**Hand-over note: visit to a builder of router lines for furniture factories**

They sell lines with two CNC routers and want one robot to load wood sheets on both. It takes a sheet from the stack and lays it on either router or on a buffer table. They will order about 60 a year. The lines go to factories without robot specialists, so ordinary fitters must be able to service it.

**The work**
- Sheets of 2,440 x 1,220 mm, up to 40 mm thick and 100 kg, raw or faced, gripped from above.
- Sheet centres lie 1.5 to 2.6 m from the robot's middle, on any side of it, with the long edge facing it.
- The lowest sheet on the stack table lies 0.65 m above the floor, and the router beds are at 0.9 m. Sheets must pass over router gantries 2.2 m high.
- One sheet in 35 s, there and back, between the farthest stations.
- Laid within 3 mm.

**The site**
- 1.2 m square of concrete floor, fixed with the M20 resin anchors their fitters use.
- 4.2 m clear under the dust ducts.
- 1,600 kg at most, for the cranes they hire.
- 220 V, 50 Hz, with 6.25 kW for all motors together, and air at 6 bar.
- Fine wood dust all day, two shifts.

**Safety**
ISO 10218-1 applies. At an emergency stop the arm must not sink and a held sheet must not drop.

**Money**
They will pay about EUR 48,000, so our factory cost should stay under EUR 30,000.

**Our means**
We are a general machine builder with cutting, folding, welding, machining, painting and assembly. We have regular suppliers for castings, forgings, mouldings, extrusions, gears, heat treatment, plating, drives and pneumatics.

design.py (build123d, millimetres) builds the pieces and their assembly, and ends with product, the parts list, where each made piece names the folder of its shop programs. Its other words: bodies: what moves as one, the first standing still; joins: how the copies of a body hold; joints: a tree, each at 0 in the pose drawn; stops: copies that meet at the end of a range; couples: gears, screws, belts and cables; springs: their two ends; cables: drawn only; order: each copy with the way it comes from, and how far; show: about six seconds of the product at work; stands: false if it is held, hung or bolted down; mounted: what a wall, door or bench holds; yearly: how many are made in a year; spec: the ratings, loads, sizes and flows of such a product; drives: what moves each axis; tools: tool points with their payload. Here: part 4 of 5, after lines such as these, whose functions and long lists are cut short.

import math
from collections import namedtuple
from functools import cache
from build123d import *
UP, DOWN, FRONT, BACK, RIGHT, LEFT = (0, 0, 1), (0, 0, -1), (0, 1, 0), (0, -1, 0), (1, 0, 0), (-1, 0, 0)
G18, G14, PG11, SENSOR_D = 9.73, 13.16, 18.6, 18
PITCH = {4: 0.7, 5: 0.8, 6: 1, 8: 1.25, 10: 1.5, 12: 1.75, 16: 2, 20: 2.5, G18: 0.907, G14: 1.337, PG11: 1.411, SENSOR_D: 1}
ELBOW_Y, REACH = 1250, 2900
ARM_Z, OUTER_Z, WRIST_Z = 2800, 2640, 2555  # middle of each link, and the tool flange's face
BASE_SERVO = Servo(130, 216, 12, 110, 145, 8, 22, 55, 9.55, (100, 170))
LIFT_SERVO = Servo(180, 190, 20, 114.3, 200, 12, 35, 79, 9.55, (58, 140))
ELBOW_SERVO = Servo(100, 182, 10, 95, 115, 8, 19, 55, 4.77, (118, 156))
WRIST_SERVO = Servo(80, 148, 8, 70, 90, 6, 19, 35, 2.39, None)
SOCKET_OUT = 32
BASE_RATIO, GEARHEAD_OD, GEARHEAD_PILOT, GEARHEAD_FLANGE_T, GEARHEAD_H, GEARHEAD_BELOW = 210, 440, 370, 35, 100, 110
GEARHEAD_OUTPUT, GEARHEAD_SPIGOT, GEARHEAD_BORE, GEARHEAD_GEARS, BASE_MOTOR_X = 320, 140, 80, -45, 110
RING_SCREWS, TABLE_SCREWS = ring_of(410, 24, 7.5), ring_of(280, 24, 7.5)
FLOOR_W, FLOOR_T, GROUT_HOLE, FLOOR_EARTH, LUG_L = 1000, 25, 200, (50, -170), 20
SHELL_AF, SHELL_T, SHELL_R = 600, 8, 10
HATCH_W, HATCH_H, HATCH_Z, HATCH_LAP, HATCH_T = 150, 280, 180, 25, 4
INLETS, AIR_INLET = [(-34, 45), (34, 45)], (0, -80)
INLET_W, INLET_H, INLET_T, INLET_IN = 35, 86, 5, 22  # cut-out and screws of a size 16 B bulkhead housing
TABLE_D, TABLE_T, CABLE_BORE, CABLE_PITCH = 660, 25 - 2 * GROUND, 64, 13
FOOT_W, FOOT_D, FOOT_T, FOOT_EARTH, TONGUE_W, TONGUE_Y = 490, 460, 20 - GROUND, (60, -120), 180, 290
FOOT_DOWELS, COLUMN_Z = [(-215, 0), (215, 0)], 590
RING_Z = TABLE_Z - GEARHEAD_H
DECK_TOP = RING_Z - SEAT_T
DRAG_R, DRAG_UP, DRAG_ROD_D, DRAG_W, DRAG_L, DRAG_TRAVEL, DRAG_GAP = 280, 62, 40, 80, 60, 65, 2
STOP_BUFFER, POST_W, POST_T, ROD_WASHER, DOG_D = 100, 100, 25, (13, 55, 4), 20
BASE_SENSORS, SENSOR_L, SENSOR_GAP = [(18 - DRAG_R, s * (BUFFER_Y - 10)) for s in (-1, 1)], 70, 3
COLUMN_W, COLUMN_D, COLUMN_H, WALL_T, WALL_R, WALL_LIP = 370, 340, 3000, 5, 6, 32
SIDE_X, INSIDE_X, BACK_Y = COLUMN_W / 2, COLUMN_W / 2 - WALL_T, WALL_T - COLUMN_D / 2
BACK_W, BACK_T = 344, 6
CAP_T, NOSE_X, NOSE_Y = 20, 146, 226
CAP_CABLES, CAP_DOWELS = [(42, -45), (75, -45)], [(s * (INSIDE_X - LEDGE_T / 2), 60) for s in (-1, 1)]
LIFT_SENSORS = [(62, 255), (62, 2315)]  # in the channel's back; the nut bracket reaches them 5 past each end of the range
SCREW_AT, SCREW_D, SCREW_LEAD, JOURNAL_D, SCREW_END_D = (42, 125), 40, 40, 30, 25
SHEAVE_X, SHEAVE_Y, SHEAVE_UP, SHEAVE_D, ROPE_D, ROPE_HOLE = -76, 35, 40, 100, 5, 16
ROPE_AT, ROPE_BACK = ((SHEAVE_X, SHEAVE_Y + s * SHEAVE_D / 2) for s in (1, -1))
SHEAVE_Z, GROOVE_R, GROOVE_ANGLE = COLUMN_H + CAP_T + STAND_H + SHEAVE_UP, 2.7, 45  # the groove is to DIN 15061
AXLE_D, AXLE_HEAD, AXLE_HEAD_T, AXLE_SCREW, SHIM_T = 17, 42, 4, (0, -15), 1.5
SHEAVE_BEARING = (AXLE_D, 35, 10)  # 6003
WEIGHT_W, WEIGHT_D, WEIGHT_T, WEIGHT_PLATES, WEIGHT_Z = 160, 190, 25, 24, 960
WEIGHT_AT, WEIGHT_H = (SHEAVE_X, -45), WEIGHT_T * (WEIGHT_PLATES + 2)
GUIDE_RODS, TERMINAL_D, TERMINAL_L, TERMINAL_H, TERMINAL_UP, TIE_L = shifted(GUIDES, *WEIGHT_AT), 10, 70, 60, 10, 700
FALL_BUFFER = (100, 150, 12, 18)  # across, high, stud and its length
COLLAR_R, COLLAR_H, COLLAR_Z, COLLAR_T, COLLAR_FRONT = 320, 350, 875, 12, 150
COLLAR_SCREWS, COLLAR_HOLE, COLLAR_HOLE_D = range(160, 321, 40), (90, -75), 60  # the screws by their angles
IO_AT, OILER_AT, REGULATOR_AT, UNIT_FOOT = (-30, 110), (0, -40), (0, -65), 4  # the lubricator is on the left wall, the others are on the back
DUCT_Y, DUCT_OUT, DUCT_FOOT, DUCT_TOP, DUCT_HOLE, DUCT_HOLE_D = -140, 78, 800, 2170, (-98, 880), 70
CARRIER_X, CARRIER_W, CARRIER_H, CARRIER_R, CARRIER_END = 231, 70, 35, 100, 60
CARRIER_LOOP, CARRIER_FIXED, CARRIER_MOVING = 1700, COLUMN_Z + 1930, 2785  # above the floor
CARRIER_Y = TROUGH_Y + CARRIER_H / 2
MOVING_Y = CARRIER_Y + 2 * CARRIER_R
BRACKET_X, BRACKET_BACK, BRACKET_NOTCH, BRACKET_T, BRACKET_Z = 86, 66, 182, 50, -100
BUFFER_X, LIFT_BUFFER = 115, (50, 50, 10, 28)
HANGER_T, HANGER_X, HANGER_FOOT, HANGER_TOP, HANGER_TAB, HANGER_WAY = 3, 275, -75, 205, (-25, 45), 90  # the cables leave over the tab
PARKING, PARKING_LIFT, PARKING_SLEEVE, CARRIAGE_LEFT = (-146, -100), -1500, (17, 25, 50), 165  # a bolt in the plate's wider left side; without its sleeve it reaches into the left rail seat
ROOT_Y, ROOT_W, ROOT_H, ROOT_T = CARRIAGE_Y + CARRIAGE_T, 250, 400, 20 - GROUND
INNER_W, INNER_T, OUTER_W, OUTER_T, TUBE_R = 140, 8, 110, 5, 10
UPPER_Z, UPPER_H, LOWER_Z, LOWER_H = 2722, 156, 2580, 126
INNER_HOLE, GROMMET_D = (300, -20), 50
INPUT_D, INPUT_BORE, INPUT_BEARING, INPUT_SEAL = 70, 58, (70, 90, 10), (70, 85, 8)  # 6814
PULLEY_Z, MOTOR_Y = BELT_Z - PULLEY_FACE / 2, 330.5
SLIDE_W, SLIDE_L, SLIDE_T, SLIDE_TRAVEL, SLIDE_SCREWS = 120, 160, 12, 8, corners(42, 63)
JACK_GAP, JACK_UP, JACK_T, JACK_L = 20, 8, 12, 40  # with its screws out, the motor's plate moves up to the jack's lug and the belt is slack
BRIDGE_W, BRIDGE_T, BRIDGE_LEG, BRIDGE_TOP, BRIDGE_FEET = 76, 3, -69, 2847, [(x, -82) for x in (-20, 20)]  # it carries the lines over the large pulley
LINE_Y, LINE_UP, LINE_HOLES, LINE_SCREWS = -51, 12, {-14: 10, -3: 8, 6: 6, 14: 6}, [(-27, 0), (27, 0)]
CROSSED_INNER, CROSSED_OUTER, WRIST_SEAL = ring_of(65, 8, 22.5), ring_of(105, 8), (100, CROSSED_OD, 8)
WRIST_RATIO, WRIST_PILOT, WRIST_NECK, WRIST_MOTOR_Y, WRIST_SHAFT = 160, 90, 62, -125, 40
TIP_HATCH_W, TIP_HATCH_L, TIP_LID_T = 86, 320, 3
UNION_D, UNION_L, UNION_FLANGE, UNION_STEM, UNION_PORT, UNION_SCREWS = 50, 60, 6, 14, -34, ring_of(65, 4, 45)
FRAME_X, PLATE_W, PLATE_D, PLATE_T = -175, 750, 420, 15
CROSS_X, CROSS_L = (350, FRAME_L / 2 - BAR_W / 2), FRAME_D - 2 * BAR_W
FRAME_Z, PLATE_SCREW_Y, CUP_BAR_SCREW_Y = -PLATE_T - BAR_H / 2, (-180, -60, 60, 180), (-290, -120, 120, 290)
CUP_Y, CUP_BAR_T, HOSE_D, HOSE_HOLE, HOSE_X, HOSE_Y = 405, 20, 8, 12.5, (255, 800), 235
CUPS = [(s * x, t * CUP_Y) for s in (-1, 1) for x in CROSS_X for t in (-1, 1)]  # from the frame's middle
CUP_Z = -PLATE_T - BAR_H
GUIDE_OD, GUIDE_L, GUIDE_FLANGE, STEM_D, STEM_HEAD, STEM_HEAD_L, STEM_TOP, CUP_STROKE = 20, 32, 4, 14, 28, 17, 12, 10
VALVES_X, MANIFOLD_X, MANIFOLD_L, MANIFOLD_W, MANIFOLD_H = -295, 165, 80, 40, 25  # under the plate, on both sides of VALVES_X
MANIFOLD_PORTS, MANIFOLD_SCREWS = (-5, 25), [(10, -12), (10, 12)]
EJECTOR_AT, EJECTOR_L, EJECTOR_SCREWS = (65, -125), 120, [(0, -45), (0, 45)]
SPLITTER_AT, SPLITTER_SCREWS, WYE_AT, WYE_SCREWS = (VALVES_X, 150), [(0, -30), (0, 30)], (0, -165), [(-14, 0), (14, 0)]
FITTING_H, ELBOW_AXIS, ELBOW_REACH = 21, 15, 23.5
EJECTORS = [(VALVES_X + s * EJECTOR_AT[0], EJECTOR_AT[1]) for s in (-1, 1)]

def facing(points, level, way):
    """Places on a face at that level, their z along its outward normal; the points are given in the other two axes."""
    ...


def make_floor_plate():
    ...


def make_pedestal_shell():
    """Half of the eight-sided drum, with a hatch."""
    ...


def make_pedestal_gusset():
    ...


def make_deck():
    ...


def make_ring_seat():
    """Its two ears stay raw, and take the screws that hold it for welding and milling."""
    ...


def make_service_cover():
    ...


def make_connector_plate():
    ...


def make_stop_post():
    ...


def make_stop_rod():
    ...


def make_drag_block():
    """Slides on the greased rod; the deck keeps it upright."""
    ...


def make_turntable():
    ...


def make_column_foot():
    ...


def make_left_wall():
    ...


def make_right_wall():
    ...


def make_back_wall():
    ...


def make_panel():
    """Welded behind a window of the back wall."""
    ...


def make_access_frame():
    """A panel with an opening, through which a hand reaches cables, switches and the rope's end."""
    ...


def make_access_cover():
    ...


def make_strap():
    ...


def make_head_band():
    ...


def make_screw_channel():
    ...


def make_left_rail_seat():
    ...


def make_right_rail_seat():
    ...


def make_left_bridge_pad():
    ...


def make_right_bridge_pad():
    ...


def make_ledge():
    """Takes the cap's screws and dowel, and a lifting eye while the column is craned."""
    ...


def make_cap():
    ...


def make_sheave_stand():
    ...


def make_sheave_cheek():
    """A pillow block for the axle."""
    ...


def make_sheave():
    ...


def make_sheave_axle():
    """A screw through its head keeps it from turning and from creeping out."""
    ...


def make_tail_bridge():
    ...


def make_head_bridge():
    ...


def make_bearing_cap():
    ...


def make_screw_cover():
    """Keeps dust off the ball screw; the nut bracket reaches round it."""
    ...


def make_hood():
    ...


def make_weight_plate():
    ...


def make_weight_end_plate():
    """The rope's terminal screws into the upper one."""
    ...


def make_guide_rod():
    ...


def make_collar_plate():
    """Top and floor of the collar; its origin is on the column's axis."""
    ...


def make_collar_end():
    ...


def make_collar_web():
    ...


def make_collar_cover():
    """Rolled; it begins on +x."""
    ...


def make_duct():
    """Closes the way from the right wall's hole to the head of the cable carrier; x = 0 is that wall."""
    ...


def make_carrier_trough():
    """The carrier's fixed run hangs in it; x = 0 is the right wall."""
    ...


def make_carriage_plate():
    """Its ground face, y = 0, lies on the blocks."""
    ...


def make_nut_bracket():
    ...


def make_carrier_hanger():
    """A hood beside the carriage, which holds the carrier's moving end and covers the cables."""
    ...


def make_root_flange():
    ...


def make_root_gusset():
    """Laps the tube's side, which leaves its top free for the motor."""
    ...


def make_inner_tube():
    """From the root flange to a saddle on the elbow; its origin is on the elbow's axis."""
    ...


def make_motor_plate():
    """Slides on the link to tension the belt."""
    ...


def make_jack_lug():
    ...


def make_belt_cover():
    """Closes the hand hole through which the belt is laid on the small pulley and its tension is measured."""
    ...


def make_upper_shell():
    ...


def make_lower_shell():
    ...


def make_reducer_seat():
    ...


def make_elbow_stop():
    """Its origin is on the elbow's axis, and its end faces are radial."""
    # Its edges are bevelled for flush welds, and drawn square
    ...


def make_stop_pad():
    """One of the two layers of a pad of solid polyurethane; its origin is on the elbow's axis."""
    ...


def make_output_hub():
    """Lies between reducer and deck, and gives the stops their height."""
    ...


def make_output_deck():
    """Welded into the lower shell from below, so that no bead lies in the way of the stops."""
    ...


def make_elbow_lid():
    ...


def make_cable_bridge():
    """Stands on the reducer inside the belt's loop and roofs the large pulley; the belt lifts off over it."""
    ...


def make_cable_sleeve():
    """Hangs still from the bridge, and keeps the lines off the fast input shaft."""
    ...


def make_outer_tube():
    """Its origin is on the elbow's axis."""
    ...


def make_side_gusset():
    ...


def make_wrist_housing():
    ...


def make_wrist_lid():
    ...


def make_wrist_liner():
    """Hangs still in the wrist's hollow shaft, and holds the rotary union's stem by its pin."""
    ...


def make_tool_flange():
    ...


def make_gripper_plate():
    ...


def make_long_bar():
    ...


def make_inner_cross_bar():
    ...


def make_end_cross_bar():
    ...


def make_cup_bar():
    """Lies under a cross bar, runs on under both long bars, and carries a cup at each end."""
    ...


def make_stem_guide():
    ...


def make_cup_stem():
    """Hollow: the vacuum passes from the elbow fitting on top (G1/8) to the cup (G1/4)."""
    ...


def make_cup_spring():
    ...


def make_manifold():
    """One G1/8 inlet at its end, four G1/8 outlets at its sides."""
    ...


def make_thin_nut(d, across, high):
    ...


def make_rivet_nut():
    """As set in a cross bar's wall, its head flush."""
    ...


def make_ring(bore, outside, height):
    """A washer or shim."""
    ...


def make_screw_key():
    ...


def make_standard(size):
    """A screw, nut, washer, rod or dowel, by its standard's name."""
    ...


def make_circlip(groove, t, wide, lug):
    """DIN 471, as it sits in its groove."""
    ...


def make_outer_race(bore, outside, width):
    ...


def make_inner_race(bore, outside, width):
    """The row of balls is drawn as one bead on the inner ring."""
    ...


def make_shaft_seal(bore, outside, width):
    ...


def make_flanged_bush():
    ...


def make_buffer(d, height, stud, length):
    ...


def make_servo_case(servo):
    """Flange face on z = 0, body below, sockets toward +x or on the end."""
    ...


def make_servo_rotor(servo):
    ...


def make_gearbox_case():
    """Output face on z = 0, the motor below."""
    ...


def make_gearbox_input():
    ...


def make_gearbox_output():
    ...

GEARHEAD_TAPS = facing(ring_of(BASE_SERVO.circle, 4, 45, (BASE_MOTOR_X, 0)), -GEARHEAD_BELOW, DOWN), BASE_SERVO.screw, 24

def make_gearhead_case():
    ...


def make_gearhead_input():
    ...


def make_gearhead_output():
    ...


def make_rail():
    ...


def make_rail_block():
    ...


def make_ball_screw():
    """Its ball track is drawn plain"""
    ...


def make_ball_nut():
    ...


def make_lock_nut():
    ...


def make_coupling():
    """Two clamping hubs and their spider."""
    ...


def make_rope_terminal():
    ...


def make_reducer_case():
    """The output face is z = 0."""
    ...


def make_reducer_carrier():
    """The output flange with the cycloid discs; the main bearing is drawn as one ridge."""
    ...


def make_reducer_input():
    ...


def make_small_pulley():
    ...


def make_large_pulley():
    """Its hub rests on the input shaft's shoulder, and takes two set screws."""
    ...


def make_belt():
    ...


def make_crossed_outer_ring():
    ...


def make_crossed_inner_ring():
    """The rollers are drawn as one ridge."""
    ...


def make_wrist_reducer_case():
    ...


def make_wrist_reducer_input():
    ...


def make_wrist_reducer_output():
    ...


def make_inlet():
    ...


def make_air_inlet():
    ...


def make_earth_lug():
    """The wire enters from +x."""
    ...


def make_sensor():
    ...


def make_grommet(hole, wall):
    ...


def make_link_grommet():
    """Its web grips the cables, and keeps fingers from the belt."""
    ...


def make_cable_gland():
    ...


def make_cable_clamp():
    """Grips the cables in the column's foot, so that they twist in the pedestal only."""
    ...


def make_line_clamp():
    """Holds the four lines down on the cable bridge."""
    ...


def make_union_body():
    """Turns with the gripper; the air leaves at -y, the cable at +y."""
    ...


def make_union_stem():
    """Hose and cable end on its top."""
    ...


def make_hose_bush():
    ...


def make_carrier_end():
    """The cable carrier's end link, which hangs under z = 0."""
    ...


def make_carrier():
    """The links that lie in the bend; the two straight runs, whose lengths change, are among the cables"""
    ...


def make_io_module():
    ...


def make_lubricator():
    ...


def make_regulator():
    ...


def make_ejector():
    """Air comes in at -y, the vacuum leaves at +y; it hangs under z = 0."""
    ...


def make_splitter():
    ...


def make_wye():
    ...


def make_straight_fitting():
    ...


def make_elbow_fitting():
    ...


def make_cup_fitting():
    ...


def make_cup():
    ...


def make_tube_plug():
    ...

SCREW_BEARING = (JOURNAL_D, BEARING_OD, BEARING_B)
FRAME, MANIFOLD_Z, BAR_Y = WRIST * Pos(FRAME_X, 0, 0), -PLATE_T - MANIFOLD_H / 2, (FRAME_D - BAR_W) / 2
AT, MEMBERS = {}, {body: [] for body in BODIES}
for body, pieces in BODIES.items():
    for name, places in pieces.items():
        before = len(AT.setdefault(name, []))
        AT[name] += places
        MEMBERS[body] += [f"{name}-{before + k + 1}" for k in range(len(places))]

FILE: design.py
# Socket and hexagon screws are class 10.9, and all but the parking bolt and those of covers and earth go in with thread locker.
# The ring screws have hexagon heads, which a spanner reaches from the side under the turntable.
STANDARD = {
    "Levelling screw": "ISO4017 M20x40", "Hatch screw": "ISO7380 M6x12", "Inlet screw": "ISO7380 M4x10", "Earth screw": "ISO4762 M6x12", "Access nut": "CLINCH M5", "Access screw": "ISO7380 M5x6", "Trough nut": "CLINCH M5",
    "Base motor screw": "ISO4762 M8x30", "Ring screw": "ISO4017 M12x55", "Table screw": "ISO4762 M12x30", "Limit dog": f"ISO4762 M{DOG_D}x20", "Rod bolt": "ISO4017 M12x30",
    "Cap dowel": "ISO2338 10x30", "Block dowel": "ISO2338 10x30", "Lift gearbox screw": "ISO4762 M8x25",
    "Foot dowel": "ISO2338 10x30", "Foot washer": "ISO7089 M16", "Foot bolt": "ISO4017 M16x45", "Rail screw": "ISO4762 M8x35", "Bridge screw": "ISO4762 M12x50",
    "Bearing cap screw": "ISO4762 M6x20", "Coupling screw": "ISO4762 M8x25", "Cap screw": "ISO4762 M10x30", "Lift motor screw": "ISO4762 M12x60", "Cheek screw": "ISO4762 M6x25", "Axle screw": "ISO7380 M5x12", "Screw cover screw": "ISO7380 M6x12",
    "Hood screw": "ISO7380 M6x10", "Unit screw": "ISO7380 M6x12", "Collar screw": "ISO7380 M5x10", "Trough screw": "ISO7380 M5x8",
    "Carrier screw": "ISO7380 M5x8", "Duct foot screw": "ISO7380 M5x8", "Duct edge screw": "ISO7380 M5x8",
    "Tie rod": f"ROD M16x{TIE_L}", "Tie washer": "ISO7089 M16", "Tie nut": "ISO7040 M16", "Terminal nut": f"ISO7040 M{TERMINAL_D}", "Terminal jam nut": f"ISO4035 M{TERMINAL_D}",
    "Block screw": "ISO4762 M8x20", "Bracket screw": "ISO4762 M12x25", "Ball nut screw": "ISO4762 M10x35", "Hanger screw": "ISO7380 M6x16", "Parking bolt": "ISO4017 M16x90",
    "Root dowel": "ISO2338 10x30", "Root washer": "ISO7089 M16", "Root bolt": "ISO4017 M16x40", "Reducer screw": "ISO4762 M10x45", "Elbow motor screw": "ISO4762 M8x20",
    "Seat screw": "ISO4762 M6x16", "Motor plate washer": "ISO7089 M8", "Motor plate screw": "ISO4762 M8x25", "Jack screw": f"ISO4017 M6x{JACK_L}", "Belt cover screw": "ISO7380 M5x10",
    "Cable bridge screw": "ISO7380 M5x10", "Line clamp screw": "ISO4762 M4x20", "Elbow lid screw": "ISO7380 M5x12", "Small pulley screw": "ISO4026 M6x8", "Large pulley screw": "ISO4026 M6x12",
    "Output screw": "ISO4762 M10x70", "Wrist bearing screw": "ISO4762 M5x16", "Wrist reducer screw": "ISO4762 M6x16", "Wrist motor screw": "ISO4762 M6x20",
    "Wrist lid screw": "ISO7380 M5x10", "Flange screw": "ISO4762 M5x30", "Tool dowel": "ISO2338 10x20", "Tool washer": "ISO7089 M10", "Tool screw": "ISO4762 M10x30",
    "Sleeve screw": "ISO7380 M4x8", "Liner screw": "ISO7380 M4x10", "Union screw": "ISO4762 M4x12",
    "Plate screw": "ISO7380 M6x30", "Cup bar screw": "ISO7380 M6x35", "Valve screw": "ISO4762 M5x35", "Splitter screw": "ISO4762 M5x20",
}

if __name__ == "__main__":
    assembly = Compound(children=[
        *[at * make_floor_plate() for at in AT["Floor plate"]],  # Floor plate
        *[at * make_pedestal_shell() for at in AT["Pedestal shell"]],  # Pedestal shell
        *[at * make_pedestal_gusset() for at in AT["Pedestal gusset"]],  # Pedestal gusset
        *[at * make_deck() for at in AT["Deck"]],  # Deck
        *[at * make_ring_seat() for at in AT["Ring seat"]],  # Ring seat
        *[at * make_stop_post() for at in AT["Stop post"]],  # Stop post
        *[at * make_stop_rod() for at in AT["Stop rod"]],  # Stop rod
        *[at * make_ring(DRAG_ROD_D - 1, STOP_BUFFER, STOP_BUFFER) for at in AT["Base buffer"]],  # Base buffer
        *[at * make_ring(*ROD_WASHER) for at in AT["Rod washer"]],  # Rod washer
        *[at * make_standard(STANDARD["Rod bolt"]) for at in AT["Rod bolt"]],  # Rod bolt
        *[at * make_drag_block() for at in AT["Drag block"]],  # Drag block
        *[at * make_standard(STANDARD["Levelling screw"]) for at in AT["Levelling screw"]],  # Levelling screw
        *[at * make_service_cover() for at in AT["Service cover"]],  # Service cover
        *[at * make_connector_plate() for at in AT["Connector plate"]],  # Connector plate
        *[at * make_standard(STANDARD["Hatch screw"]) for at in AT["Hatch screw"]],  # Hatch screw
        *[at * make_inlet() for at in AT["Power inlet"]],  # Power inlet
        *[at * make_inlet() for at in AT["Signal inlet"]],  # Signal inlet
        *[at * make_standard(STANDARD["Inlet screw"]) for at in AT["Inlet screw"]],  # Inlet screw
        *[at * make_air_inlet() for at in AT["Air inlet"]],  # Air inlet
        *[at * make_thin_nut(20, 24, 5) for at in AT["Air inlet nut"]],  # Air inlet nut
        *[at * make_earth_lug() for at in AT["Earth lug"]],  # Earth lug
        *[at * make_ring(6.4, 11, 1) for at in AT["Earth washer"]],  # Earth washer
        *[at * make_standard(STANDARD["Earth screw"]) for at in AT["Earth screw"]],  # Earth screw
        *[at * make_gearhead_case() for at in AT["Base gearbox case"]],  # Base gearbox case
        *[at * make_servo_case(BASE_SERVO) for at in AT["Base motor stator"]],  # Base motor stator
        *[at * make_standard(STANDARD["Base motor screw"]) for at in AT["Base motor screw"]],  # Base motor screw
        *[at * make_sensor() for at in AT["Base limit switch"]],  # Base limit switch
        *[at * make_thin_nut(SENSOR_D, 24, 4) for at in AT["Switch nut"]],  # Switch nut
        *[at * make_standard(STANDARD["Ring screw"]) for at in AT["Ring screw"]],  # Ring screw
        *[at * make_gearhead_output() for at in AT["Base gearbox output"]],  # Base gearbox output
        *[at * make_servo_rotor(BASE_SERVO) for at in AT["Base motor rotor"]],  # Base motor rotor
        *[at * make_gearhead_input() for at in AT["Base gearbox input"]],  # Base gearbox input
        *[at * make_turntable() for at in AT["Turntable"]],  # Turntable
        *[at * make_standard(STANDARD["Table screw"]) for at in AT["Table screw"]],  # Table screw
        *[at * make_standard(STANDARD["Limit dog"]) for at in AT["Limit dog"]],  # Limit dog
        *[at * make_standard(STANDARD["Foot dowel"]) for at in AT["Foot dowel"]],  # Foot dowel
        *[at * make_column_foot() for at in AT["Column foot"]],  # Column foot
        *[at * make_standard(STANDARD["Foot washer"]) for at in AT["Foot washer"]],  # Foot washer
        *[at * make_standard(STANDARD["Foot bolt"]) for at in AT["Foot bolt"]],  # Foot bolt
        *[at * make_cable_clamp() for at in AT["Cable clamp"]],  # Cable clamp
        *[at * make_buffer(*FALL_BUFFER) for at in AT["Fall buffer"]],  # Fall buffer
        *[at * make_left_wall() for at in AT["Left wall"]],  # Left wall
        *[at * make_right_wall() for at in AT["Right wall"]],  # Right wall
        *[at * make_back_wall() for at in AT["Back wall"]],  # Back wall
        *[at * make_panel() for at in AT["Panel"]],  # Panel
        *[at * make_access_frame() for at in AT["Access frame"]],  # Access frame
        *[at * make_standard(STANDARD["Access nut"]) for at in AT["Access nut"]],  # Access nut
        *[at * make_access_cover() for at in AT["Access cover"]],  # Access cover
        *[at * make_standard(STANDARD["Access screw"]) for at in AT["Access screw"]],  # Access screw
        *[at * make_strap() for at in AT["Strap"]],  # Strap
        *[at * make_head_band() for at in AT["Head band"]],  # Head band
        *[at * make_screw_channel() for at in AT["Screw channel"]],  # Screw channel
        *[at * make_left_rail_seat() for at in AT["Left rail seat"]],  # Left rail seat
        *[at * make_right_rail_seat() for at in AT["Right rail seat"]],  # Right rail seat
        *[at * make_left_bridge_pad() for at in AT["Left bridge pad"]],  # Left bridge pad
        *[at * make_right_bridge_pad() for at in AT["Right bridge pad"]],  # Right bridge pad
        *[at * make_ledge() for at in AT["Ledge"]],  # Ledge
        *[at * make_rail() for at in AT["Rail"]],  # Rail
        *[at * make_standard(STANDARD["Rail screw"]) for at in AT["Rail screw"]],  # Rail screw
        *[at * make_sensor() for at in AT["Lift limit switch"]],  # Lift limit switch
        *[at * make_tail_bridge() for at in AT["Tail bridge"]],  # Tail bridge
        *[at * make_head_bridge() for at in AT["Head bridge"]],  # Head bridge
        *[at * make_standard(STANDARD["Bridge screw"]) for at in AT["Bridge screw"]],  # Bridge screw
        *[at * make_outer_race(*SCREW_BEARING) for at in AT["Head bearing outer ring"]],  # Head bearing outer ring
        *[at * make_outer_race(*SCREW_BEARING) for at in AT["Tail bearing outer ring"]],  # Tail bearing outer ring
        *[at * make_bearing_cap() for at in AT["Bearing cap"]],  # Bearing cap
        *[at * make_standard(STANDARD["Bearing cap screw"]) for at in AT["Bearing cap screw"]],  # Bearing cap screw
        *[at * make_guide_rod() for at in AT["Guide rod"]],  # Guide rod
        *[at * make_cap() for at in AT["Cap"]],  # Cap
        *[at * make_standard(STANDARD["Cap screw"]) for at in AT["Cap screw"]],  # Cap screw
        *[at * make_standard(STANDARD["Cap dowel"]) for at in AT["Cap dowel"]],  # Cap dowel
        *[at * make_cable_gland() for at in AT["Cable gland"]],  # Cable gland
        *[at * make_gearbox_case() for at in AT["Lift gearbox case"]],  # Lift gearbox case
        *[at * make_standard(STANDARD["Lift gearbox screw"]) for at in AT["Lift gearbox screw"]],  # Lift gearbox screw
        *[at * make_servo_case(LIFT_SERVO) for at in AT["Lift motor stator"]],  # Lift motor stator
        *[at * make_standard(STANDARD["Lift motor screw"]) for at in AT["Lift motor screw"]],  # Lift motor screw
        *[at * make_sheave_stand() for at in AT["Sheave stand"]],  # Sheave stand
        *[at * make_sheave_cheek() for at in AT["Sheave cheek"]],  # Sheave cheek
        *[at * make_standard(STANDARD["Cheek screw"]) for at in AT["Cheek screw"]],  # Cheek screw
        *[at * make_sheave_axle() for at in AT["Sheave axle"]],  # Sheave axle
        *[at * make_ring(AXLE_D, 24, SHIM_T) for at in AT["Sheave shim"]],  # Sheave shim
        *[at * make_inner_race(*SHEAVE_BEARING) for at in AT["Sheave bearing inner ring"]],  # Sheave bearing inner ring
        *[at * make_standard(STANDARD["Axle screw"]) for at in AT["Axle screw"]],  # Axle screw
        *[at * make_screw_cover() for at in AT["Screw cover"]],  # Screw cover
        *[at * make_standard(STANDARD["Screw cover screw"]) for at in AT["Screw cover screw"]],  # Screw cover screw
        *[at * make_hood() for at in AT["Hood"]],  # Hood
        *[at * make_standard(STANDARD["Hood screw"]) for at in AT["Hood screw"]],  # Hood screw
        *[at * make_collar_plate() for at in AT["Collar plate"]],  # Collar plate
        *[at * make_collar_end() for at in AT["Collar end"]],  # Collar end
        *[at * make_collar_web() for at in AT["Collar web"]],  # Collar web
        *[at * make_grommet(COLLAR_HOLE_D, BACK_T) for at in AT["Collar grommet"]],  # Collar grommet
        *[at * make_io_module() for at in AT["IO module"]],  # IO module
        *[at * make_lubricator() for at in AT["Lubricator"]],  # Lubricator
        *[at * make_regulator() for at in AT["Filter regulator"]],  # Filter regulator
        *[at * make_standard(STANDARD["Unit screw"]) for at in AT["Unit screw"]],  # Unit screw
        *[at * make_collar_cover() for at in AT["Collar cover"]],  # Collar cover
        *[at * make_standard(STANDARD["Collar screw"]) for at in AT["Collar screw"]],  # Collar screw
        *[at * make_carrier_trough() for at in AT["Carrier trough"]],  # Carrier trough
        *[at * make_standard(STANDARD["Trough nut"]) for at in AT["Trough nut"]],  # Trough nut
        *[at * make_standard(STANDARD["Trough screw"]) for at in AT["Trough screw"]],  # Trough screw
        *[at * make_carrier_end() for at in AT["Carrier end"]],  # Carrier end
        *[at * make_carrier() for at in AT["Cable carrier"]],  # Cable carrier
        *[at * make_standard(STANDARD["Carrier screw"]) for at in AT["Carrier screw"]],  # Carrier screw
        *[at * make_grommet(DUCT_HOLE_D, WALL_T) for at in AT["Duct grommet"]],  # Duct grommet
        *[at * make_duct() for at in AT["Duct"]],  # Duct
        *[at * make_standard(STANDARD["Duct foot screw"]) for at in AT["Duct foot screw"]],  # Duct foot screw
        *[at * make_standard(STANDARD["Duct edge screw"]) for at in AT["Duct edge screw"]],  # Duct edge screw
        *[at * make_ball_screw() for at in AT["Ball screw"]],  # Ball screw
        *[at * make_inner_race(*SCREW_BEARING) for at in AT["Head bearing inner ring"]],  # Head bearing inner ring
        *[at * make_inner_race(*SCREW_BEARING) for at in AT["Tail bearing inner ring"]],  # Tail bearing inner ring
        *[at * make_circlip(28.6, 1.5, 3.5, 5) for at in AT["Tail circlip"]],  # Tail circlip
        *[at * make_lock_nut() for at in AT["Lock nut"]],  # Lock nut
        *[at * make_screw_key() for at in AT["Screw key"]],  # Screw key
        *[at * make_coupling() for at in AT["Coupling"]],  # Coupling
        *[at * make_standard(STANDARD["Coupling screw"]) for at in AT["Coupling screw"]],  # Coupling screw
        *[at * make_gearbox_output() for at in AT["Lift gearbox output"]],  # Lift gearbox output
        *[at * make_servo_rotor(LIFT_SERVO) for at in AT["Lift motor rotor"]],  # Lift motor rotor
        *[at * make_gearbox_input() for at in AT["Lift gearbox input"]],  # Lift gearbox input
        *[at * make_sheave() for at in AT["Sheave"]],  # Sheave
        *[at * make_outer_race(*SHEAVE_BEARING) for at in AT["Sheave bearing outer ring"]],  # Sheave bearing outer ring
        *[at * make_weight_end_plate() for at in AT["Weight end plate"]],  # Weight end plate
        *[at * make_weight_plate() for at in AT["Weight plate"]],  # Weight plate
        *[at * make_flanged_bush() for at in AT["Weight bush"]],  # Weight bush
        *[at * make_standard(STANDARD["Tie rod"]) for at in AT["Tie rod"]],  # Tie rod
        *[at * make_standard(STANDARD["Tie washer"]) for at in AT["Tie washer"]],  # Tie washer
        *[at * make_standard(STANDARD["Tie nut"]) for at in AT["Tie nut"]],  # Tie nut
        *[at * make_rope_terminal() for at in AT["Rope terminal"]],  # Rope terminal
        *[at * make_standard(STANDARD["Terminal jam nut"]) for at in AT["Terminal jam nut"]],  # Terminal jam nut
        *[at * make_rail_block() for at in AT["Rail block"]],  # Rail block
        *[at * make_carriage_plate() for at in AT["Carriage plate"]],  # Carriage plate
        *[at * make_standard(STANDARD["Block screw"]) for at in AT["Block screw"]],  # Block screw
        *[at * make_standard(STANDARD["Block dowel"]) for at in AT["Block dowel"]],  # Block dowel
        *[at * make_buffer(*LIFT_BUFFER) for at in AT["Buffer"]],  # Buffer
        *[at * make_nut_bracket() for at in AT["Nut bracket"]],  # Nut bracket
        *[at * make_standard(STANDARD["Bracket screw"]) for at in AT["Bracket screw"]],  # Bracket screw
        *[at * make_ball_nut() for at in AT["Ball nut"]],  # Ball nut
        *[at * make_standard(STANDARD["Ball nut screw"]) for at in AT["Ball nut screw"]],  # Ball nut screw
        *[at * make_standard(STANDARD["Terminal nut"]) for at in AT["Terminal nut"]],  # Terminal nut
        *[at * make_carrier_hanger() for at in AT["Carrier hanger"]],  # Carrier hanger
        *[at * make_standard(STANDARD["Hanger screw"]) for at in AT["Hanger screw"]],  # Hanger screw
        *[at * make_ring(*PARKING_SLEEVE) for at in AT["Parking sleeve"]],  # Parking sleeve
        *[at * make_standard(STANDARD["Parking bolt"]) for at in AT["Parking bolt"]],  # Parking bolt
        *[at * make_standard(STANDARD["Root dowel"]) for at in AT["Root dowel"]],  # Root dowel
        *[at * make_root_flange() for at in AT["Root flange"]],  # Root flange
        *[at * make_standard(STANDARD["Root washer"]) for at in AT["Root washer"]],  # Root washer
        *[at * make_standard(STANDARD["Root bolt"]) for at in AT["Root bolt"]],  # Root bolt
        *[at * make_root_gusset() for at in AT["Root gusset"]],  # Root gusset
        *[at * make_inner_tube() for at in AT["Inner tube"]],  # Inner tube
        *[at * make_link_grommet() for at in AT["Link grommet"]],  # Link grommet
        *[at * make_upper_shell() for at in AT["Upper shell"]],  # Upper shell
        *[at * make_reducer_seat() for at in AT["Reducer seat"]],  # Reducer seat
        *[at * make_standard(STANDARD["Seat screw"]) for at in AT["Seat screw"]],  # Seat screw
        *[at * make_elbow_stop() for at in AT["Elbow stop"]],  # Elbow stop
        *[at * make_stop_pad() for at in AT["Stop pad"]],  # Stop pad
        *[at * make_reducer_case() for at in AT["Elbow reducer case"]],  # Elbow reducer case
        *[at * make_standard(STANDARD["Reducer screw"]) for at in AT["Reducer screw"]],  # Reducer screw
        *[at * make_shaft_seal(*INPUT_SEAL) for at in AT["Input seal"]],  # Input seal
        *[at * make_outer_race(*INPUT_BEARING) for at in AT["Input bearing outer ring"]],  # Input bearing outer ring
        *[at * make_cable_bridge() for at in AT["Cable bridge"]],  # Cable bridge
        *[at * make_standard(STANDARD["Cable bridge screw"]) for at in AT["Cable bridge screw"]],  # Cable bridge screw
        *[at * make_line_clamp() for at in AT["Line clamp"]],  # Line clamp
        *[at * make_standard(STANDARD["Line clamp screw"]) for at in AT["Line clamp screw"]],  # Line clamp screw
        *[at * make_motor_plate() for at in AT["Motor plate"]],  # Motor plate
        *[at * make_standard(STANDARD["Motor plate washer"]) for at in AT["Motor plate washer"]],  # Motor plate washer
        *[at * make_standard(STANDARD["Motor plate screw"]) for at in AT["Motor plate screw"]],  # Motor plate screw
        *[at * make_jack_lug() for at in AT["Jack lug"]],  # Jack lug
        *[at * make_standard(STANDARD["Jack screw"]) for at in AT["Jack screw"]],  # Jack screw
        *[at * make_belt_cover() for at in AT["Belt cover"]],  # Belt cover
        *[at * make_standard(STANDARD["Belt cover screw"]) for at in AT["Belt cover screw"]],  # Belt cover screw
        *[at * make_servo_case(ELBOW_SERVO) for at in AT["Elbow motor stator"]],  # Elbow motor stator
        *[at * make_standard(STANDARD["Elbow motor screw"]) for at in AT["Elbow motor screw"]],  # Elbow motor screw
        *[at * make_belt() for at in AT["Belt"]],  # Belt
        *[at * make_elbow_lid() for at in AT["Elbow lid"]],  # Elbow lid
        *[at * make_standard(STANDARD["Elbow lid screw"]) for at in AT["Elbow lid screw"]],  # Elbow lid screw
        *[at * make_servo_rotor(ELBOW_SERVO) for at in AT["Elbow motor rotor"]],  # Elbow motor rotor
        *[at * make_small_pulley() for at in AT["Small pulley"]],  # Small pulley
        *[at * make_standard(STANDARD["Small pulley screw"]) for at in AT["Small pulley screw"]],  # Small pulley screw
        *[at * make_reducer_input() for at in AT["Elbow reducer input"]],  # Elbow reducer input
        *[at * make_inner_race(*INPUT_BEARING) for at in AT["Input bearing inner ring"]],  # Input bearing inner ring
        *[at * make_large_pulley() for at in AT["Large pulley"]],  # Large pulley
        *[at * make_standard(STANDARD["Large pulley screw"]) for at in AT["Large pulley screw"]],  # Large pulley screw
        *[at * make_reducer_carrier() for at in AT["Elbow reducer output"]],  # Elbow reducer output
        *[at * make_output_hub() for at in AT["Output hub"]],  # Output hub
        *[at * make_output_deck() for at in AT["Output deck"]],  # Output deck
        *[at * make_standard(STANDARD["Output screw"]) for at in AT["Output screw"]],  # Output screw
        *[at * make_cable_sleeve() for at in AT["Cable sleeve"]],  # Cable sleeve
        *[at * make_standard(STANDARD["Sleeve screw"]) for at in AT["Sleeve screw"]],  # Sleeve screw
        *[at * make_lower_shell() for at in AT["Lower shell"]],  # Lower shell
        *[at * make_outer_tube() for at in AT["Outer tube"]],  # Outer tube
        *[at * make_side_gusset() for at in AT["Side gusset"]],  # Side gusset
        *[at * make_wrist_housing() for at in AT["Wrist housing"]],  # Wrist housing
        *[at * make_crossed_outer_ring() for at in AT["Wrist bearing outer ring"]],  # Wrist bearing outer ring
        *[at * make_standard(STANDARD["Wrist bearing screw"]) for at in AT["Wrist bearing screw"]],  # Wrist bearing screw
        *[at * make_shaft_seal(*WRIST_SEAL) for at in AT["Wrist seal"]],  # Wrist seal
        *[at * make_wrist_reducer_case() for at in AT["Wrist reducer case"]],  # Wrist reducer case
        *[at * make_standard(STANDARD["Wrist reducer screw"]) for at in AT["Wrist reducer screw"]],  # Wrist reducer screw
        *[at * make_servo_case(WRIST_SERVO) for at in AT["Wrist motor stator"]],  # Wrist motor stator
        *[at * make_standard(STANDARD["Wrist motor screw"]) for at in AT["Wrist motor screw"]],  # Wrist motor screw
        *[at * make_wrist_liner() for at in AT["Wrist liner"]],  # Wrist liner
        *[at * make_standard(STANDARD["Liner screw"]) for at in AT["Liner screw"]],  # Liner screw
        *[at * make_union_stem() for at in AT["Union stem"]],  # Union stem
        *[at * make_wrist_lid() for at in AT["Wrist lid"]],  # Wrist lid
        *[at * make_standard(STANDARD["Wrist lid screw"]) for at in AT["Wrist lid screw"]],  # Wrist lid screw
        *[at * make_servo_rotor(WRIST_SERVO) for at in AT["Wrist motor rotor"]],  # Wrist motor rotor
        *[at * make_wrist_reducer_input() for at in AT["Wrist reducer input"]],  # Wrist reducer input
        *[at * make_wrist_reducer_output() for at in AT["Wrist reducer output"]],  # Wrist reducer output
        *[at * make_crossed_inner_ring() for at in AT["Wrist bearing inner ring"]],  # Wrist bearing inner ring
        *[at * make_tool_flange() for at in AT["Tool flange"]],  # Tool flange
        *[at * make_standard(STANDARD["Flange screw"]) for at in AT["Flange screw"]],  # Flange screw
        *[at * make_standard(STANDARD["Tool dowel"]) for at in AT["Tool dowel"]],  # Tool dowel
        *[at * make_union_body() for at in AT["Union body"]],  # Union body
        *[at * make_standard(STANDARD["Union screw"]) for at in AT["Union screw"]],  # Union screw
        *[at * make_gripper_plate() for at in AT["Gripper plate"]],  # Gripper plate
        *[at * make_standard(STANDARD["Tool washer"]) for at in AT["Tool washer"]],  # Tool washer
        *[at * make_standard(STANDARD["Tool screw"]) for at in AT["Tool screw"]],  # Tool screw
        *[at * make_long_bar() for at in AT["Long bar"]],  # Long bar
        *[at * make_inner_cross_bar() for at in AT["Inner cross bar"]],  # Inner cross bar
        *[at * make_end_cross_bar() for at in AT["End cross bar"]],  # End cross bar
        *[at * make_tube_plug() for at in AT["Tube plug"]],  # Tube plug
        *[at * make_hose_bush() for at in AT["Hose bush"]],  # Hose bush
        *[at * make_rivet_nut() for at in AT["Rivet nut"]],  # Rivet nut
        *[at * make_standard(STANDARD["Plate screw"]) for at in AT["Plate screw"]],  # Plate screw
        *[at * make_cup_bar() for at in AT["Cup bar"]],  # Cup bar
        *[at * make_standard(STANDARD["Cup bar screw"]) for at in AT["Cup bar screw"]],  # Cup bar screw
        *[at * make_stem_guide() for at in AT["Stem guide"]],  # Stem guide
        *[at * make_cup_spring() for at in AT["Cup spring"]],  # Cup spring
        *[at * make_manifold() for at in AT["Manifold"]],  # Manifold
        *[at * make_straight_fitting() for at in AT["Straight fitting"]],  # Straight fitting
        *[at * make_ejector() for at in AT["Ejector"]],  # Ejector
        *[at * make_wye() for at in AT["Air splitter"]],  # Air splitter
        *[at * make_standard(STANDARD["Valve screw"]) for at in AT["Valve screw"]],  # Valve screw
        *[at * make_splitter() for at in AT["Signal splitter"]],  # Signal splitter
        *[at * make_standard(STANDARD["Splitter screw"]) for at in AT["Splitter screw"]],  # Splitter screw
        *[at * make_cup_stem() for at in AT["Cup stem"]],  # Cup stem
        *[at * make_circlip(13.4, 1, 2.1, 3.5) for at in AT["Stem circlip"]],  # Stem circlip
        *[at * make_elbow_fitting() for at in AT["Elbow fitting"]],  # Elbow fitting
        *[at * make_cup_fitting() for at in AT["Cup fitting"]],  # Cup fitting
        *[at * make_cup() for at in AT["Suction cup"]],  # Suction cup
    ])

# ---------------------------------------------------------------- cables, hoses and rope
# Supply, from the controller's cabinet, which holds isolator, breakers and fuses, through the two inlets:
#   3 x 220 V from four servo drives: base 2 kW, 9.5 A (19 A peak); lift 2 kW, 9.5 A (19 A); elbow 1.5 kW, 8.3 A (17 A), each behind a 16 A breaker; wrist 0.75 kW, 4.8 A (10 A), behind one of 6 A.
#     Each motor's power cable has 3 phases and earth (1.5 mm2; wrist 1 mm2) and a pair for its brake. The phases take the inlet's 40 A contacts, the brakes its 10 A ones.
#   24 V, fused at 4 A, for the brakes: one output of each drive, 0.5 to 1 A. A stop button or gate opens the safety relay, which takes off torque and drops the brakes.
#   5 V, 0.2 A from each drive to its absolute encoder, in the shielded encoder cable; the motor's thermal protector shares it.
#   24 V, fused at 3 A, and the field bus to the IO module, which stays on at a stop: inputs for the two lift limit switches, the regulator's pressure switch and both vacuum switches,
#     outputs for the lubricator (0.6 A) and the four ejector valves (0.1 A each). The gripper's signals pass the slip ring of the wrist's rotary union.
#   The two base limit switches go straight to the signal inlet. The drag block reaches one at 182 degrees and stays over it, which holds the drives off until it is pushed back.
#   The controller holds the lift to 2 m/s2 and brakes each axis before the end of its range; switches and buffers catch a fault, the buffers from full speed.
#   Air, 6 bar: inlet, filter regulator, rotary union, air splitter, two ejectors. One draws through its manifold on the four inner cups, the other on the four outer ones; each set lies evenly about the frame's middle.
#   Earth: 6 mm2 from the power inlet to a screw in the floor plate, and on past the base's bearings to one in the column's foot; the links by their motors' earth cores.

def cable(d, finish, *legs):
    """A leg is a body and its corners. Corners are rounded to a little over three diameters, or to a fourth number."""
    stops = [(body, Vector(point[:3]), point[3] if len(point) > 3 else 3.2 * d) for body, *points in legs for point in points]
    ways = [(b[1] - a[1]).normalized() for a, b in zip(stops, stops[1:])]
    through = [(stops[0][0], stops[0][1], ways[0])]
    for (body, point, r), a, b in zip(stops[1:], ways, ways[1:]):
        back = r * math.tan(math.radians(a.get_angle(b)) / 2)
        if back < 1:
            through.append((body, point, a))
            continue
        if (point - a * back - through[-1][1]).length > 1:
            through.append((body, point - a * back, a))
        through.append((body, point + b * back, b))
    through.append((stops[-1][0], stops[-1][1], ways[-1]))
    return {"d": d, "finish": finish, "through": [[body, list(point), list(way)] for body, point, way in through]}


POWER, FEEDBACK, SIGNAL, EARTH, AIR, GREASE = "#1c1c1c rubber", "#3a3c40 rubber", "black rubber", "#b7c431 rubber", "#e9ecee plastic", "#d8d4c4 plastic"
PLATE_Y = -SHELL_AF / 2 - HATCH_T
HOLE_X, HOLE_Z = COLLAR_HOLE[0], COLUMN_Z + COLLAR_Z + COLLAR_HOLE[1]


def inlet_pin(k, dx, dz):
    """A contact, and a point behind it."""
    return [(INLETS[k][0] + dx, PLATE_Y + INLET_IN + y, FLOOR_T + HATCH_Z + INLETS[k][1] + dz) for y in (0, 50)]


def through_base(start, i, j, *onward):
    """From the connector plate in a slack loop round the pedestal, and up through the gearhead to a hole of the clamp: over a metre in which to twist."""
    x, y, z = i * CABLE_PITCH, j * CABLE_PITCH, FLOOR_T + 65 + 11 * (3 * j + i)
    loop = [(-170, -150, z), (-235, 0, z), (-150, 150, z), (x, 130, z), (x, y, z)]
    return ("pedestal", *start, *loop), ("column", (x, y, COLUMN_Z - FOOT_T), (x, y, COLUMN_Z + 30), *onward)


def carrier_loop(x):
    return "carrier", *[(x, CARRIER_Y + y, CARRIER_LOOP - CARRIER_R, CARRIER_R) for y in (0, 2 * CARRIER_R)]


def into_carrier(x, y, dz):
    """Out of the right wall's hole, up the duct, and into the carrier's fixed end."""
    out, over = COLUMN_Z + DUCT_HOLE[1] + dz, CARRIER_FIXED + 110
    return [(x - 80, y, out), (x, y, out), (x, y, over), (x, CARRIER_Y, over), (x, CARRIER_Y, CARRIER_FIXED)]


def out_of_carrier(x, *onward):
    return carrier_loop(x), ("carriage", (x, MOVING_Y, CARRIER_MOVING), *onward)


def into_link(x, y, z, *onward):
    """Over the hanger's tab, and into the inner link's right side."""
    over = ARM_Z + HANGER_WAY
    return out_of_carrier(x, (x, MOVING_Y, over), (x - 45, ROOT_Y + 20, over), (INNER_W / 2 + 40, y, z), *onward)


def along_arm(x, dy, dz, lane, level, *onward):
    """Along the link's floor, up between the belt's runs, through the clamp on the bridge and down the sleeve. Then in a slack loop round the lower shell: 0.7 m in which to twist."""
    y, z, floor, top = INNER_HOLE[0] + dy, ARM_Z + INNER_HOLE[1] + dz, ARM_Z - INNER_W / 2 + INNER_T + 5, BRIDGE_TOP + LINE_UP
    inner = into_link(x, y, z, (lane, y, z), (lane, y + 200, floor), (lane, ELBOW_Y - 240, floor), (lane, ELBOW_Y + LINE_Y - 30, top), (lane, ELBOW_Y + 4, top))
    loop = [(a, ELBOW_Y + b, LOWER_Z + level) for a, b in ((lane, 4), (lane, -90), (85, -60), (85, 40), (lane, 90), (lane, 170))]
    return *inner, ("outer link", *loop, *onward)


def to_union(x):
    """Over the wrist motor, and down the liner to the union's stem."""
    over = OUTER_Z + WRIST_SERVO.frame / 2 + 8
    return (x, REACH - 560, OUTER_Z), (x, REACH - 400, over - 4), (x, REACH - TIP_HATCH_L, over - 4), (x, REACH - 280, over), (x, REACH + 2, over), (x, REACH + 2, WRIST_Z + UNION_STEM)


def under_plate(*points):
    return [(x, REACH + y, WRIST_Z + z, *r) for x, y, z, *r in points]


def into_collar(dx, dz, out):
    return [(HOLE_X + dx, BACK_Y + 50, HOLE_Z + dz), (HOLE_X + dx, BACK_Y - out, HOLE_Z + dz)]


def from_lubricator(out):
    """Out of its back, and round the column's corner at that distance from both walls."""
    z = COLUMN_Z + COLLAR_Z + OILER_AT[1] - 35
    return [(-SIDE_X - out, -45, z), (-SIDE_X - out, -120, z), (-160, BACK_Y - out, z)]


def up_to_terminal(k):
    """The last stretch to the IO module's k-th terminal."""
    return [(IO_AT[0] + 66 - 12 * k, BACK_Y - 62, COLUMN_Z + COLLAR_Z + IO_AT[1] - z) for z in (86, 41)]


def to_terminal(dx, dz, k):
    """Through the back wall's hole and up to a terminal."""
    last = up_to_terminal(k)
    return [*into_collar(dx, dz, 62), (HOLE_X + dx, BACK_Y - 62, last[0][2] - 45), *last]


def gripper_line(d, finish, x, source, route, drop):
    return cable(d, finish, ("column", *source), *along_arm(x, *route, *to_union(drop)))


def cup_hose(k, x, y):
    """The inner cups hang on the left manifold, the outer ones on the right; the hoses of those pass under the others."""
    s, t, inner = math.copysign(1, x), math.copysign(1, y), abs(x) == CROSS_X[0]
    side = -1 if inner else 1
    port, hole = VALVES_X + side * (MANIFOLD_X + MANIFOLD_PORTS[s == side]), FRAME_X + s * HOSE_X[not inner]
    cup, z = FRAME_X + x, CUP_Z + STEM_TOP + ELBOW_AXIS
    if inner:
        frame = [(port, t * (HOSE_Y - 15), MANIFOLD_Z), *[(port + 55, t * (HOSE_Y + 40), MANIFOLD_Z)] * (s > 0), (hole, t * (HOSE_Y + 40), FRAME_Z)]
    else:
        frame = [(port, t * 90, MANIFOLD_Z), (port, t * 170, FRAME_Z), (port, t * HOSE_Y, FRAME_Z), (hole, t * HOSE_Y, FRAME_Z)]
    return cable(HOSE_D, AIR, ("gripper", *under_plate((port, t * (MANIFOLD_W / 2 + 3), MANIFOLD_Z), *frame, (hole, y, FRAME_Z))),
                 (f"cup {k}", *under_plate((cup - s * 50, y, FRAME_Z), (cup - s * 30, y, z), (cup - s * 5, y, z))))


BASE_SOCKETS = [(BASE_MOTOR_X, -BASE_SERVO.frame / 2 - SOCKET_OUT, RING_Z - GEARHEAD_BELOW - z) for z in BASE_SERVO.sockets]
LIFT_SOCKETS = [(SCREW_AT[0], SCREW_AT[1] - LIFT_SERVO.frame / 2 - SOCKET_OUT, COLUMN_Z + COLUMN_H + CAP_T + z) for z in LIFT_SERVO.sockets]
ELBOW_SOCKETS = [(-ELBOW_SERVO.frame / 2 - SOCKET_OUT, MOTOR_Y, ARM_Z + INNER_W / 2 + SLIDE_T + z) for z in ELBOW_SERVO.sockets]
WRIST_SOCKETS = [(x, REACH + WRIST_MOTOR_Y - WRIST_SERVO.length - SOCKET_OUT + 10, OUTER_Z) for x in (14, -14)]

LANES = dict(zip(("elbow power", "elbow encoder", "wrist power", "wrist encoder", "air", "gripper", "grease"), (CARRIER_X + x for x in (-24, -14.5, -6, 1.5, 10.5, 19, 24.5))))
REGULATOR_X, REGULATOR_Y, REGULATOR_Z = REGULATOR_AT[0], BACK_Y - 42, COLUMN_Z + COLLAR_Z + REGULATOR_AT[1] + 12
AIR_LANE, POWER_LANE, ENCODER_LANE, SIGNAL_LANE = LINE_HOLES
ROPE_TOP, EJECTOR_END, GREASE_Y = COLUMN_Z + SHEAVE_Z + SHEAVE_D / 2, EJECTOR_L / 2 + 12, 191  # the grease line runs behind the carriage plate


def base_lead(d, finish, start, socket):
    return cable(d, finish, ("pedestal", *start, (socket[0], socket[1] - 70, socket[2]), socket))


def lift_lead(d, finish, start, bore, hole, socket):
    return cable(d, finish, *through_base(start, *bore, (*hole, COLUMN_Z + 110), (*hole, socket[2] - 75), (socket[0], hole[1], socket[2] - 35), (socket[0], hole[1], socket[2]), socket))


def arm_feed(start, bore, lane, y, dz):
    x = LANES[lane]
    return through_base(start, *bore, (x - 80, y, COLUMN_Z + 130), *into_carrier(x, y, dz))


def elbow_lead(d, finish, start, bore, lane, y, dz, up, out, socket):
    """Across the inner link, out of its left side and up to the motor."""
    across, x = (INNER_HOLE[0], ARM_Z + INNER_HOLE[1] + up), socket[0] - out
    return cable(d, finish, *arm_feed(start, bore, lane, y, dz), *into_link(LANES[lane], *across, (x, *across), (x, *socket[1:]), socket))


def wrist_lead(d, finish, start, bore, lane, y, dz, route, socket):
    return cable(d, finish, *arm_feed(start, bore, lane, y, dz), *along_arm(LANES[lane], *route, (socket[0], ELBOW_Y + 400, OUTER_Z), socket))


CABLES = [
    cable(ROPE_D, "steel", ("carriage", (*ROPE_AT, ARM_Z + BRACKET_Z + BRACKET_T + TERMINAL_H)), ("column", (*ROPE_AT, ROPE_TOP, SHEAVE_D / 2), (*ROPE_BACK, ROPE_TOP, SHEAVE_D / 2)),
          ("counterweight", (*ROPE_BACK, WEIGHT_Z + WEIGHT_H + TERMINAL_UP + TERMINAL_H))),
    *[cable(CARRIER_H, "#2b2d30 plastic", (body, (x, y, z - CARRIER_END)), ("carrier", (x, y, CARRIER_LOOP)))
      for body, y, z in (("column", CARRIER_Y, CARRIER_FIXED), ("carriage", MOVING_Y, CARRIER_MOVING)) for x in (CARRIER_X + k * (CARRIER_W - CARRIER_H) / 2 for k in (-1, 0, 1))],
    base_lead(10, POWER, inlet_pin(0, 7, -24), BASE_SOCKETS[0]),
    base_lead(7, FEEDBACK, inlet_pin(1, 7, -22), BASE_SOCKETS[1]),
    *[cable(4.5, SIGNAL, ("pedestal", *inlet_pin(1, -7, dz), (-130, -225, z), (x + 20, -110, z), (x, y, z), (x, y, DECK_TOP - SENSOR_L - 10)))
      for (x, y), dz, z in zip(BASE_SENSORS, (32, 22), (300, 285))],
    lift_lead(10, POWER, inlet_pin(0, 0, -8), (-1, 1), CAP_CABLES[0], LIFT_SOCKETS[0]),
    lift_lead(7, FEEDBACK, inlet_pin(1, -7, -22), (0, 1), CAP_CABLES[1], LIFT_SOCKETS[1]),
    elbow_lead(10, POWER, inlet_pin(0, 0, 8), (-1, 0), "elbow power", -116, 12, 15, 38, ELBOW_SOCKETS[0]),
    elbow_lead(7, FEEDBACK, inlet_pin(1, 7, 0), (1, 1), "elbow encoder", -116, 0, -15, 52, ELBOW_SOCKETS[1]),
    wrist_lead(8, POWER, inlet_pin(0, 0, 24), (-1, -1), "wrist power", -116, -18, (-6, 6, POWER_LANE, 28), WRIST_SOCKETS[0]),
    wrist_lead(6, FEEDBACK, inlet_pin(1, -7, 0), (1, 0), "wrist encoder", -104, 18, (6, 6, ENCODER_LANE, 36), WRIST_SOCKETS[1]),
    cable(8, SIGNAL, *through_base(inlet_pin(1, 7, 22), 1, -1, (HOLE_X + 12, -90, COLUMN_Z + 130), (HOLE_X + 12, -90, HOLE_Z + 10), *to_terminal(12, 10, 0)[1:])),
    cable(6, EARTH, ("pedestal", *inlet_pin(0, -7, -34), *[(FLOOR_EARTH[0], FLOOR_EARTH[1] - LUG_L - y, FLOOR_T + 3) for y in (35, 0)])),
    cable(6, EARTH, *through_base([(FLOOR_EARTH[0] - LUG_L - x, FLOOR_EARTH[1], FLOOR_T + 4) for x in (0, 40)], 0, 0, (FOOT_EARTH[0], -20, COLUMN_Z + 30),
                                  *[(FOOT_EARTH[0], FOOT_EARTH[1] + LUG_L + y, COLUMN_Z + 3) for y in (30, 0)])),
    *[cable(4.5, SIGNAL, ("column", (x, BRACKET_BACK - SENSOR_GAP - SENSOR_L - 10, COLUMN_Z + z), (x, -60, COLUMN_Z + z), (x, -60, HOLE_Z + 19 + way * 90), (HOLE_X + dx, -60, HOLE_Z + 19), *to_terminal(dx, 19, k)[1:]))
      for (x, z), way, dx, k in zip(LIFT_SENSORS, (-1, 1), (2, -5), (1, 2))],
    cable(4.5, SIGNAL, ("column", *from_lubricator(62), (*up_to_terminal(10)[0][:2], HOLE_Z), up_to_terminal(10)[1])),
    cable(4.5, SIGNAL, ("column", *[(REGULATOR_X, BACK_Y - 72, REGULATOR_Z + z) for z in (20, 45)], *up_to_terminal(4))),
    cable(10, AIR, *through_base([(AIR_INLET[0], PLATE_Y + y, FLOOR_T + HATCH_Z + AIR_INLET[1]) for y in (28, 75)], 0, -1, (HOLE_X + 14, -75, COLUMN_Z + 130), (HOLE_X + 14, -75, HOLE_Z - 10), into_collar(14, -10, 42)[1],
                                 (REGULATOR_X + 55, REGULATOR_Y, REGULATOR_Z), (REGULATOR_X + 26, REGULATOR_Y, REGULATOR_Z))),
    gripper_line(10, AIR, LANES["air"], [(REGULATOR_X - 26, REGULATOR_Y, REGULATOR_Z), (REGULATOR_X - 60, REGULATOR_Y, REGULATOR_Z), (REGULATOR_X - 60, BACK_Y - 110, REGULATOR_Z), into_collar(-12, -10, 110)[1],
                                         (HOLE_X - 12, -104, HOLE_Z - 10), (LANES["air"] - 80, -104, HOLE_Z - 10), *into_carrier(LANES["air"], -104, 0)],
                 (-6, -6, AIR_LANE, 18), -3.5),
    cable(10, AIR, ("gripper", *under_plate((0, -UNION_D / 2 - 18, UNION_PORT), (0, -65, UNION_PORT), (0, -115, MANIFOLD_Z), (0, WYE_AT[1] + 29, MANIFOLD_Z)))),
    gripper_line(6, SIGNAL, LANES["gripper"], [*to_terminal(-15, 8, 3)[:0:-1], (HOLE_X - 15, -92, HOLE_Z + 8), (LANES["gripper"] - 80, -92, HOLE_Z + 8), *into_carrier(LANES["gripper"], -92, 18)],
                 (6, -6, SIGNAL_LANE, 43), 5),
    cable(6, SIGNAL, ("gripper", *under_plate((0, UNION_D / 2 + 12, UNION_PORT), (0, 75, UNION_PORT), (-60, 75, -40), (VALVES_X, 75, -40), (VALVES_X, SPLITTER_AT[1] - 22, -40)))),
    cable(4, GREASE, ("column", *from_lubricator(88), into_collar(0, 0, 88)[1], (HOLE_X, -85, HOLE_Z),
                      (LANES["grease"] - 80, -85, HOLE_Z), *into_carrier(LANES["grease"], -85, -18)),
          *out_of_carrier(LANES["grease"], *[(x, y, ARM_Z + 15) for x, y in ((LANES["grease"], MOVING_Y), (LANES["grease"], GREASE_Y), (SIDE_X, GREASE_Y))],
                          *[(x, y, ARM_Z + BRACKET_Z - 8) for x, y in ((SIDE_X, GREASE_Y), (SCREW_AT[0] + 30, GREASE_Y), (SCREW_AT[0] + 25, SCREW_AT[1] + 51))])),
    *[cable(HOSE_D, AIR, ("gripper", *under_plate(*[(a, b, MANIFOLD_Z) for a, b in ((s * 10, WYE_AT[1] - 27), (s * 10, lane), (x, lane), (x, y - EJECTOR_END))])))
      for s, lane, (x, y) in zip((1, -1), (-HOSE_Y - 10, -HOSE_Y + 5), EJECTORS)],
    *[cable(HOSE_D, AIR, ("gripper", *under_plate((x, y + EJECTOR_END, MANIFOLD_Z), (x, 0, MANIFOLD_Z), (VALVES_X + s * (MANIFOLD_X - MANIFOLD_L / 2 - 3), 0, MANIFOLD_Z)))) for s, (x, y) in zip((-1, 1), EJECTORS)],
    *[cable(5, SIGNAL, ("gripper", *under_plate((VALVES_X + s * 26, SPLITTER_AT[1], -PLATE_T - 20), (x + 12, SPLITTER_AT[1], -PLATE_T - 20), (x + 12, 90, -PLATE_T - 40), (x + 12, y + 42, -PLATE_T - 40)))) for s, (x, y) in zip((-1, 1), EJECTORS)],
    *[cup_hose(k, x, y) for k, (x, y) in enumerate(CUPS, 1)],
]


# ---------------------------------------------------------------- the product

WHITE, ORANGE, DARK = "#f2f2f2 paint", "#f57c00 paint", "#2b2d30 paint"
S235, S355, DC01, C45, ALUMINIUM = "mild steel S235", "structural steel S355", "steel DC01", "steel C45", "aluminium 6061-T6"
MADE = {
    (S235, DARK): ["Floor plate", "Pedestal shell", "Pedestal gusset", "Deck", "Ring seat", "Stop post", "Service cover", "Connector plate", "Weight plate", "Weight end plate", "Cable bridge", "Sheave cheek"],
    (S235, WHITE): ["Turntable", "Column foot", "Left wall", "Right wall", "Back wall", "Strap", "Head band", "Screw channel", "Left rail seat", "Right rail seat", "Left bridge pad", "Right bridge pad",
                    "Collar plate", "Collar end", "Collar web", "Ledge", "Cap", "Sheave stand", "Carrier trough", "Long bar", "Inner cross bar", "End cross bar"],
    (DC01, WHITE): ["Panel", "Access frame", "Access cover", "Hood", "Collar cover", "Duct"],
    (DC01, DARK): ["Screw cover"],
    (S235, ORANGE): ["Carriage plate", "Carrier hanger", "Root flange", "Root gusset", "Motor plate", "Jack lug", "Belt cover", "Output deck", "Elbow lid", "Side gusset", "Wrist lid"],
    (S355, ORANGE): ["Inner tube", "Upper shell", "Lower shell", "Reducer seat", "Outer tube", "Wrist housing", "Elbow stop"],
    (S355, "blackened steel"): ["Tail bridge", "Head bridge", "Nut bracket", "Drag block"],
    (C45, "blackened steel"): ["Bearing cap", "Sheave", "Sheave axle", "Output hub", "Tool flange"],
    ("hardened shaft steel", "steel"): ["Guide rod", "Stop rod"],
    ("rubber", "#d9b44a rubber"): ["Stop pad"],  # solid cast polyurethane, 60 Shore D
    (ALUMINIUM, "aluminium"): ["Manifold"],
    (ALUMINIUM, DARK): ["Gripper plate"],
    (ALUMINIUM, WHITE): ["Cup bar"],
    ("acetal (POM)", "white plastic"): ["Cable sleeve", "Wrist liner"],
    ("phosphor bronze", "bronze"): ["Stem guide"],
    ("stainless steel 303", "stainless steel"): ["Cup stem"],
    ("spring steel", "steel"): ["Cup spring"],
}


def thread(d, start, end, male=False, pitch=None):
    return {"male": male, "d": d, "pitch": pitch or PITCH[d], "from": list(start), "to": list(end)}


def threads(places, d, depth):
    return [thread(d, at.position, (at * Pos(0, 0, -depth)).position) for at in places]


def stud(d, top, bottom, male=True, pitch=None):
    return [thread(d, (0, 0, top), (0, 0, bottom), male, pitch)]


def unit(name, *parts):
    """The parts of one bought unit: piece, grams, finish and threads."""
    return {piece: {"bought": name, "grams": grams, "finish": finish, **({"threads": tapped[0]} if tapped else {})} for piece, grams, finish, *tapped in parts}


def bearing(name, piece, grams):
    return unit(name, (f"{piece} outer ring", 0.55 * grams, "steel"), (f"{piece} inner ring", 0.45 * grams, "steel"))


BOUGHT = [
    unit("AC servo motor 130 frame, 220 V 2 kW 9.55 N m 2000 rpm, with 24 V brake, absolute encoder and thermal protector", ("Base motor stator", 7300, DARK), ("Base motor rotor", 2200, "steel")),
    unit("AC servo motor 180 frame, 220 V 2 kW 9.55 N m 2000 rpm, with 24 V brake, absolute encoder and thermal protector", ("Lift motor stator", 11500, DARK), ("Lift motor rotor", 3500, "steel")),
    unit("AC servo motor 100 frame, 220 V 1.5 kW 4.77 N m 3000 rpm, with 24 V brake, absolute encoder and thermal protector", ("Elbow motor stator", 4500, DARK), ("Elbow motor rotor", 1300, "steel")),
    unit("AC servo motor 80 frame, 220 V 0.75 kW 2.39 N m 3000 rpm, with 24 V brake, absolute encoder and thermal protector", ("Wrist motor stator", 2600, DARK), ("Wrist motor rotor", 800, "steel")),
    unit(f"hollow cycloidal reducer size 320, {BASE_RATIO}:1, 3136 N m, tilt 20 kN m, backlash 1 arcmin, sealed and filled with grease, with main bearings and motor flange",
         ("Base gearbox case", 52000, "blackened steel", threads(*GEARHEAD_TAPS)), ("Base gearbox input", 500, "steel"),
         ("Base gearbox output", 68000, "steel", threads(facing(TABLE_SCREWS, GEARHEAD_H, UP), 12, 22))),
